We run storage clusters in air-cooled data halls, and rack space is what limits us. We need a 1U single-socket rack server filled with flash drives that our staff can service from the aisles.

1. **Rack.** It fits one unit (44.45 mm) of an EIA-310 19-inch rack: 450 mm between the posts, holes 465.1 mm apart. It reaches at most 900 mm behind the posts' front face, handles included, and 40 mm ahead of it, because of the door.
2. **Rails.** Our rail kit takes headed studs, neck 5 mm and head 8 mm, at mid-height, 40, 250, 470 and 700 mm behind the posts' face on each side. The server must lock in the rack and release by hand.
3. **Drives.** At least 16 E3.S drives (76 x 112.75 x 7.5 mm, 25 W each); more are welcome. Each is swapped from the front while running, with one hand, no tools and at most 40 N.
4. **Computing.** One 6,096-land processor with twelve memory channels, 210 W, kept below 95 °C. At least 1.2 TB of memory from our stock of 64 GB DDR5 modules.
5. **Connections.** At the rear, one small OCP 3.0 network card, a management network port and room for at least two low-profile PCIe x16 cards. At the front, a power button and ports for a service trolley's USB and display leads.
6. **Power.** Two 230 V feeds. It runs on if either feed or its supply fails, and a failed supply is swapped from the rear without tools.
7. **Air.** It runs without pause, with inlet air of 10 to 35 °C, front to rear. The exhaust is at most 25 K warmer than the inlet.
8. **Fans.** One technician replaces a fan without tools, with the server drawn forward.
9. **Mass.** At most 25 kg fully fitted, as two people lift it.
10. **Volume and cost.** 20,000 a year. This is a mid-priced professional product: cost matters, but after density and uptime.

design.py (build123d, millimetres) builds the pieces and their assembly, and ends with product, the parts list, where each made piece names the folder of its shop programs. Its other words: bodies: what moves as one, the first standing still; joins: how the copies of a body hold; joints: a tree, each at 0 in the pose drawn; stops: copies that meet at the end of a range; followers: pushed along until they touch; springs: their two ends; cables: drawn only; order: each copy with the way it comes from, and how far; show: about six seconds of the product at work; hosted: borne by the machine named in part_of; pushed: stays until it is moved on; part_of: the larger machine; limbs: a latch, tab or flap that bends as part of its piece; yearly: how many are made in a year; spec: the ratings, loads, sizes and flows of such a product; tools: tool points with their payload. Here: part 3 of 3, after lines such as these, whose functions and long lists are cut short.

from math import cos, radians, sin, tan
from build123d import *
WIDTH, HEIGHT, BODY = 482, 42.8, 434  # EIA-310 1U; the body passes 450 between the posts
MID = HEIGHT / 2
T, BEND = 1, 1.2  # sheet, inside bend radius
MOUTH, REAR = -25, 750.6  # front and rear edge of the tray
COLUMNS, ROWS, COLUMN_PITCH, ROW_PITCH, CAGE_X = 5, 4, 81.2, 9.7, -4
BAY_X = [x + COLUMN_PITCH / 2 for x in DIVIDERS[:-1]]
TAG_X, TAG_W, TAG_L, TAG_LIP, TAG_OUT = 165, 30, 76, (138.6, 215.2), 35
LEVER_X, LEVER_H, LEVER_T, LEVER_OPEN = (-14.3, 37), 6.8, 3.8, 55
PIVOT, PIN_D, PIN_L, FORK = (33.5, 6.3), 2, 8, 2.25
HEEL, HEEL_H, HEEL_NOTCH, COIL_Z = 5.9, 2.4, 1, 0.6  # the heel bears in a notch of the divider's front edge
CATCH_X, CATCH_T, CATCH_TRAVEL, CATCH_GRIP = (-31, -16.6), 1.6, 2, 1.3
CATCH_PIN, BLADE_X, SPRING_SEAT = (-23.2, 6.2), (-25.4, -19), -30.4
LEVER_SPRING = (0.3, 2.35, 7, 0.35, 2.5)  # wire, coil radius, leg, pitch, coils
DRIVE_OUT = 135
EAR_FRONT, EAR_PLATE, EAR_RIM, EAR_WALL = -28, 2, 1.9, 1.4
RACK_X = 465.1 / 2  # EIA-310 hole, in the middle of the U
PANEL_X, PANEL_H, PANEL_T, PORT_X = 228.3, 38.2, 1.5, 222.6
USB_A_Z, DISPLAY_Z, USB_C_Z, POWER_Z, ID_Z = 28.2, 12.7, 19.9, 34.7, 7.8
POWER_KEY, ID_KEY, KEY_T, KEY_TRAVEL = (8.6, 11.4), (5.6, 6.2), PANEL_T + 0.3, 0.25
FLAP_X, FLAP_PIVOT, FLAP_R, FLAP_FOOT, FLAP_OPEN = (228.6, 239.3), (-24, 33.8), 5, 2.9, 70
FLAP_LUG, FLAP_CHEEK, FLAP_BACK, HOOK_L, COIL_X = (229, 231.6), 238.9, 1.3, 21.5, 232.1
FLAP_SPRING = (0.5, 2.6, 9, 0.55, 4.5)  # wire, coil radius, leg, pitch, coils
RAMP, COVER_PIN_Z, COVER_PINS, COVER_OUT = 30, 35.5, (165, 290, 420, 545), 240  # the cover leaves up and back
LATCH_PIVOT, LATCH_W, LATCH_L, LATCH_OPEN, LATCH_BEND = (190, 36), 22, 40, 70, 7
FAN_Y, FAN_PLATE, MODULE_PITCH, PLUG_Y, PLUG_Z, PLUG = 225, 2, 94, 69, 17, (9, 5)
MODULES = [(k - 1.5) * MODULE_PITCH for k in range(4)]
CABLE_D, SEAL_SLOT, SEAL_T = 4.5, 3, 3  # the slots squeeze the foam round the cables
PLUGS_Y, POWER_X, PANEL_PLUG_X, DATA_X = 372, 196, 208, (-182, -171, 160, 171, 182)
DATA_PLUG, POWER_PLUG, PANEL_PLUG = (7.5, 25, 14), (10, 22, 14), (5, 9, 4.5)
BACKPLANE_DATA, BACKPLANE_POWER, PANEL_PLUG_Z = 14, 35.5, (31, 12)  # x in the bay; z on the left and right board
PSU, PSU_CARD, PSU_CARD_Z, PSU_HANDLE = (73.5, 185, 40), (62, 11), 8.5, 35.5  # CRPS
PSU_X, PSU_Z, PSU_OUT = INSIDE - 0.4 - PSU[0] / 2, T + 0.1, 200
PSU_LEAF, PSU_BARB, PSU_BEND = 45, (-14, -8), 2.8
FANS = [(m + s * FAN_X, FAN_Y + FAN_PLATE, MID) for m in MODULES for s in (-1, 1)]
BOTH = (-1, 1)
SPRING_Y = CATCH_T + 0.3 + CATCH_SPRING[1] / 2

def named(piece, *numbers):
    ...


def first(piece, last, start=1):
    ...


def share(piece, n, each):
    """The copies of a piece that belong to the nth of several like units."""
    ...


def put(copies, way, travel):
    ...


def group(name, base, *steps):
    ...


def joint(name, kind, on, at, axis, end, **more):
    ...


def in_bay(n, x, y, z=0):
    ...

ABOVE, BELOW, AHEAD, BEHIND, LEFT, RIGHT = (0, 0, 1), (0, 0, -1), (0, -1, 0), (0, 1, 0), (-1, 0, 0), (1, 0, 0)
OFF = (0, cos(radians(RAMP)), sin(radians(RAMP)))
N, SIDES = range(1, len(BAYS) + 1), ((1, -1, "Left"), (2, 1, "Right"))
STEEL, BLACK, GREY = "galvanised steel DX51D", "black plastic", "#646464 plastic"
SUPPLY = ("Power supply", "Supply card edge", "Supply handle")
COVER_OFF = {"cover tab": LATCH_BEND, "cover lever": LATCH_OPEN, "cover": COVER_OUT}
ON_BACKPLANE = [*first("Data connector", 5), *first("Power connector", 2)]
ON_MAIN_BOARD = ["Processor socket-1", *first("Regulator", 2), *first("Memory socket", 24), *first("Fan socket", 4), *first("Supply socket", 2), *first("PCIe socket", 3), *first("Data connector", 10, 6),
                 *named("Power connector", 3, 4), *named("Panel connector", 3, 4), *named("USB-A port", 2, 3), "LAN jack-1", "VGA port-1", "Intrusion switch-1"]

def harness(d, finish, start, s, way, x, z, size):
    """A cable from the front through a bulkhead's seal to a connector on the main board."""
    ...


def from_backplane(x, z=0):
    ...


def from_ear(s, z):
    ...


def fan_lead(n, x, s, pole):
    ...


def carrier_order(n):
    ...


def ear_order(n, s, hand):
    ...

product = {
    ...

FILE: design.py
    "joints": [
        *[j for n in N for j in (
            joint(f"drive {n}", "slide", "chassis", in_bay(n, 0, 0), AHEAD, DRIVE_OUT, comes_out=True, after={f"catch {n}": CATCH_TRAVEL, f"lever {n}": LEVER_OPEN}),
            joint(f"lever {n}", "hinge", f"drive {n}", in_bay(n, *PIVOT), ABOVE, LEVER_OPEN, after={f"catch {n}": CATCH_TRAVEL}, holds_by=[f"Lever-{n}", f"Catch-{n}"]),
            joint(f"catch {n}", "slide", f"drive {n}", in_bay(n, *CATCH_PIN), LEFT, CATCH_TRAVEL))],
        *[joint(f"{hand.lower()} latch", "hinge", "chassis", (s * RACK_X, *FLAP_PIVOT), LEFT, FLAP_OPEN) for _, s, hand in SIDES],
        *[joint(name, "slide", "chassis", (PORT_X, EAR_FRONT, z), BEHIND, KEY_TRAVEL) for name, z in (("power key", POWER_Z), ("id key", ID_Z))],
        joint("tag", "slide", "chassis", (TAG_X, MOUTH, 1.5 * T), AHEAD, TAG_OUT),
        joint("cover", "slide", "chassis", (0, *LATCH_PIVOT), OFF, COVER_OUT, comes_out=True, after={"cover tab": LATCH_BEND, "cover lever": LATCH_OPEN},
              holds_by="hand"),  # while it is lifted; shut, the lever's toe on the strike holds it
        joint("cover lever", "hinge", "cover", (0, *LATCH_PIVOT), LEFT, LATCH_OPEN, after={"cover tab": LATCH_BEND}, holds_by=["Cover lever-1", "Main cover-1"]),
        *[joint(f"fan module {n}", "slide", "chassis", (x, FAN_Y, MID), ABOVE, HEIGHT + 2, comes_out=True, after=COVER_OFF, holds_by="hand") for n, x in enumerate(MODULES, 1)],
        *[joint(f"rotor {n}", "hinge", f"fan module {(n + 1) // 2}", p, BEHIND, None) for n, p in enumerate(FANS, 1)],
        *[joint(f"supply {n}", "slide", "chassis", (s * PSU_X, REAR, MID), BEHIND, PSU_OUT, comes_out=True, after={f"supply latch {n}": PSU_BEND}) for n, s, _ in SIDES],
        *[joint(f"supply latch {n}", "hinge", f"supply {n}", (s * PSU_X - PSU[0] / 2 + 0.3, REAR - PSU_LEAF, MID), BELOW, PSU_BEND, flexes=f"Supply latch-{n}") for n, s, _ in SIDES],
    ],
    "limbs": [
        {"name": "cover tab", "of": "Cover lever-1", "box": [[-LATCH_W, -LATCH_L - 2, -5.5], [LATCH_W, -LATCH_L + 2.5, 8]], "at": [0, LATCH_PIVOT[0] - LATCH_L + 0.6, LATCH_PIVOT[1] - 5.5], "axis": LEFT, "range": [0, LATCH_BEND]},
    ],
    "stops": [
        *[{"joint": f"lever {n}", "at": LEVER_OPEN, "between": [f"Lever-{n}", f"Bezel-{n}"]} for n in N],
        *[{"joint": f"{hand.lower()} latch", "at": FLAP_OPEN, "between": [f"{hand} latch-1", f"{hand} ear-1"]} for _, _, hand in SIDES],
        *[{"joint": f"drive {n}", "at": 0, "between": [f"Drive-{n}", f"Drive socket-{n}"]} for n in N],
    ],
    "followers": [{"joint": f"drive {n}", "between": [f"Lever-{n}", f"Divider-{(n - 1) // ROWS + 2}"], "pushed": True} for n in N],

    "springs": [
        *[{"copy": f"Catch spring-{n}", "from": [f"drive {n}", in_bay(n, SPRING_SEAT, SPRING_Y)], "to": [f"catch {n}", in_bay(n, BLADE_X[0], SPRING_Y)]} for n in N],
        *[{"copy": f"Lever spring-{n}", "from": [f"drive {n}", in_bay(n, PIVOT[0] - LEVER_SPRING[2], PIVOT[1] + LEVER_SPRING[1], COIL_Z + LEVER_SPRING[4] * LEVER_SPRING[3])],
           "to": [f"lever {n}", in_bay(n, PIVOT[0] - LEVER_SPRING[2], PIVOT[1] - LEVER_SPRING[1], COIL_Z)]} for n in N],
        *[{"copy": f"{hand} latch spring-1", "from": ["chassis", (s * COIL_X, FLAP_PIVOT[0] + FLAP_SPRING[2], FLAP_PIVOT[1] - FLAP_SPRING[1])],
           "to": [f"{hand.lower()} latch", (s * (COIL_X + FLAP_SPRING[4] * FLAP_SPRING[3]), FLAP_PIVOT[0] + FLAP_SPRING[2], FLAP_PIVOT[1] + FLAP_SPRING[1])]} for _, s, hand in SIDES],
    ],
    "cables": [
        *[harness(CABLE_D, "#b8b8c0 plastic", from_backplane(bay + BACKPLANE_DATA), 1 if x > 0 else -1, way, x, 9, DATA_PLUG) for bay, x, way in zip(BAY_X, DATA_X, (2, 1, 0, 1, 2))],
        *[harness(CABLE_D, colour, from_backplane(bay + BACKPLANE_POWER, 5 * k), s, way, s * POWER_X + 2.5 * k, 9, POWER_PLUG)
          for s, bay in zip(BOTH, BAY_X[1::2]) for colour, way, k in (("yellow plastic", 5, 1), (BLACK, 4, -1))],
        *[harness(4, BLACK, from_ear(s, z), s, 3, s * PANEL_PLUG_X, 2.5, PANEL_PLUG) for s, z in zip(BOTH, PANEL_PLUG_Z)],
        *[fan_lead(n, x, s, pole) for n, x in enumerate(MODULES, 1) for s in BOTH for pole in BOTH],
    ],
    "order": [
        {"put": ["Tray-1"]},
        put(first("Standoff", 16) + first("Guide pin", 8), BELOW, 25), put(first("Rail stud", 4), LEFT, 8), put(first("Rail stud", 8, 5), RIGHT, 8),
        put([*first("Bay wall", 2), *first("Bulkhead", 2), "Strike-1"], ABOVE, 45), put("Rear wall-1", BEHIND, 20),
        group("cage", "Cage floor-1", put(first("Divider", 6), ABOVE, 45), put(["Left vent-1", "Right vent-1"], ABOVE, 45), put("Cage roof-1", ABOVE, 20)), put("@cage", ABOVE, 45),
        put(first("Rivet", 4), LEFT, 10), put(first("Rivet", 8, 5), RIGHT, 10), put("Tag-1", AHEAD, TAG_L + 5),
        group("backplane", "Backplane-1", put(first("Drive socket", 20), AHEAD, 10), put(ON_BACKPLANE, BEHIND, 15)),
        {"put": ["@backplane"], "path": [[0, 45, 0], [0, 0, 45]]}, put(first("Pan screw", 6), BEHIND, 40),
        *[step for ear_side in SIDES for step in ear_order(*ear_side)],
        put("Front cover-1", ABOVE, 20), put(named("Button screw", 1, 2), LEFT, 10), put(named("Button screw", 3, 4), RIGHT, 10), put(["Left cable seal-1", "Right cable seal-1"], ABOVE, 45),
        group("main board", "Main board-1", put(ON_MAIN_BOARD, ABOVE, 40), put("Card socket-1", BEHIND, 10), put(first("Regulator sink", 2), ABOVE, 30),
              put(first("Regulator guard", 2), ABOVE, 30), put(first("Panel screw", 6, 3), BELOW, 15),
              group("backplate", "Backplate-1", put(first("Socket post", 8), BELOW, 12), put("Insulator-1", ABOVE, 12)), put("@backplate", BELOW, 12),
              put("Processor-1", ABOVE, 20), put("Force frame-1", ABOVE, 20), put(named("Board screw", 17, 18), ABOVE, 20)),
        {"put": ["@main board"], "path": [[0, -12.5, 0], [0, 0, 45]]}, put(first("Card guide", 2), ABOVE, 45), put(first("Board screw", 16), ABOVE, 45),
        group("heat sink", "Sink base-1", put(first("Heat pipe", 4), ABOVE, 10), put("Sink fins-1", ABOVE, 10), put(first("Sink spring", 6), ABOVE, 25),
              put(first("Sink screw", 6), ABOVE, 35), put(first("Clip", 6), LEFT, 8)), put("@heat sink", ABOVE, 45),
        put(first("Memory module", 24), ABOVE, 40), put("Air shroud-1", ABOVE, 45), put("Network card-1", BEHIND, 120), put("Thumb screw-1", BEHIND, 10),
        *[step for n in (1, 2, 3) for step in (
            group(f"riser {n}", f"Riser-{n}", put(f"PCIe socket-{n + 3}", RIGHT, 10), put(f"Riser bracket-{n}", LEFT, 15), put(share("Pan screw", 3 + n, 2), RIGHT, 10)),
            put(f"@riser {n}", ABOVE, 40))],
        put(first("Slot blank", 3), BEHIND, 10), put(first("Button screw", 10, 5), BEHIND, 10),
        *[step for n in range(1, 5) for step in (
            group(f"fan module {n}", f"Fan holder-{n}", *[put([f"Fan-{k}", f"Fan rotor-{k}"], ABOVE, 45) for k in (2 * n - 1, 2 * n)],
                  put(share("Fan pin", n, 8), AHEAD, 12), put(f"Fan plug-{n}", BELOW, 25)), put(f"@fan module {n}", ABOVE, 45))],
        *[put([f"{piece}-{n}" for piece in (*SUPPLY, "Supply latch")], BEHIND, PSU_OUT) for n in (1, 2)],
        *[carrier_order(n) for n in N], *[put([f"@carrier {n}" for n in N[row::2]], AHEAD, DRIVE_OUT) for row in (0, 1)],  # with their levers open, which are shut afterwards
        group("cover", "Main cover-1", put(first("Cover pin", 4), LEFT, 8), put(first("Cover pin", 8, 5), RIGHT, 8), put("Latch well-1", BELOW, 20),
              put("Cover lever-1", ABOVE, 20), put("Lever pin-1", LEFT, 30)), put("@cover", OFF, 60),  # with its lever open, which is shut afterwards
    ],
    "show": [
        {"light": True, "move": {"power key": KEY_TRAVEL}, "seconds": 0.4},
        {"move": {"power key": 0, "catch 10": CATCH_TRAVEL, "cover tab": LATCH_BEND}, "seconds": 0.4},
        {"move": {"lever 10": LEVER_OPEN, "cover lever": LATCH_OPEN, "left latch": FLAP_OPEN, "right latch": FLAP_OPEN}, "seconds": 1},
        {"move": {"drive 10": DRIVE_OUT - 25, "cover": COVER_OUT, "left latch": 0, "right latch": 0}, "seconds": 1.8},
        {"move": {"fan module 3": HEIGHT, **{f"rotor {n}": 720 for n in (1, 2, 3, 4, 7, 8)}}, "seconds": 1.2},
        {"move": {"drive 10": 6, "fan module 3": 0, **{f"rotor {n}": 1440 for n in range(1, 9)}}, "seconds": 1.2},
    ],
    "spec": {
        "size": [WIDTH, REAR + PSU_HANDLE - FLAP_PIVOT[0] + FLAP_R, HEIGHT], "volts": 230, "watts": 1050,
        "mates": [["Right ear-1", "rack 19 1U"], ["Carrier frame-1", "E3.S bay"], ["Drive-1", "E3.S"], ["Power supply-1", "CRPS"], ["Memory module-1", "DIMM"],
                  ["Fan holder-1", "fan 40 seat"], ["Network card-1", "OCP NIC"], ["LAN jack-1", "RJ45 jack"]],
        "swap": {"pull": AHEAD, "grip": "Lever-1", "release": "catch 1", "tools": False},
        "air": {"in": AHEAD, "watts": 1050, "rise": 20},
    },
}
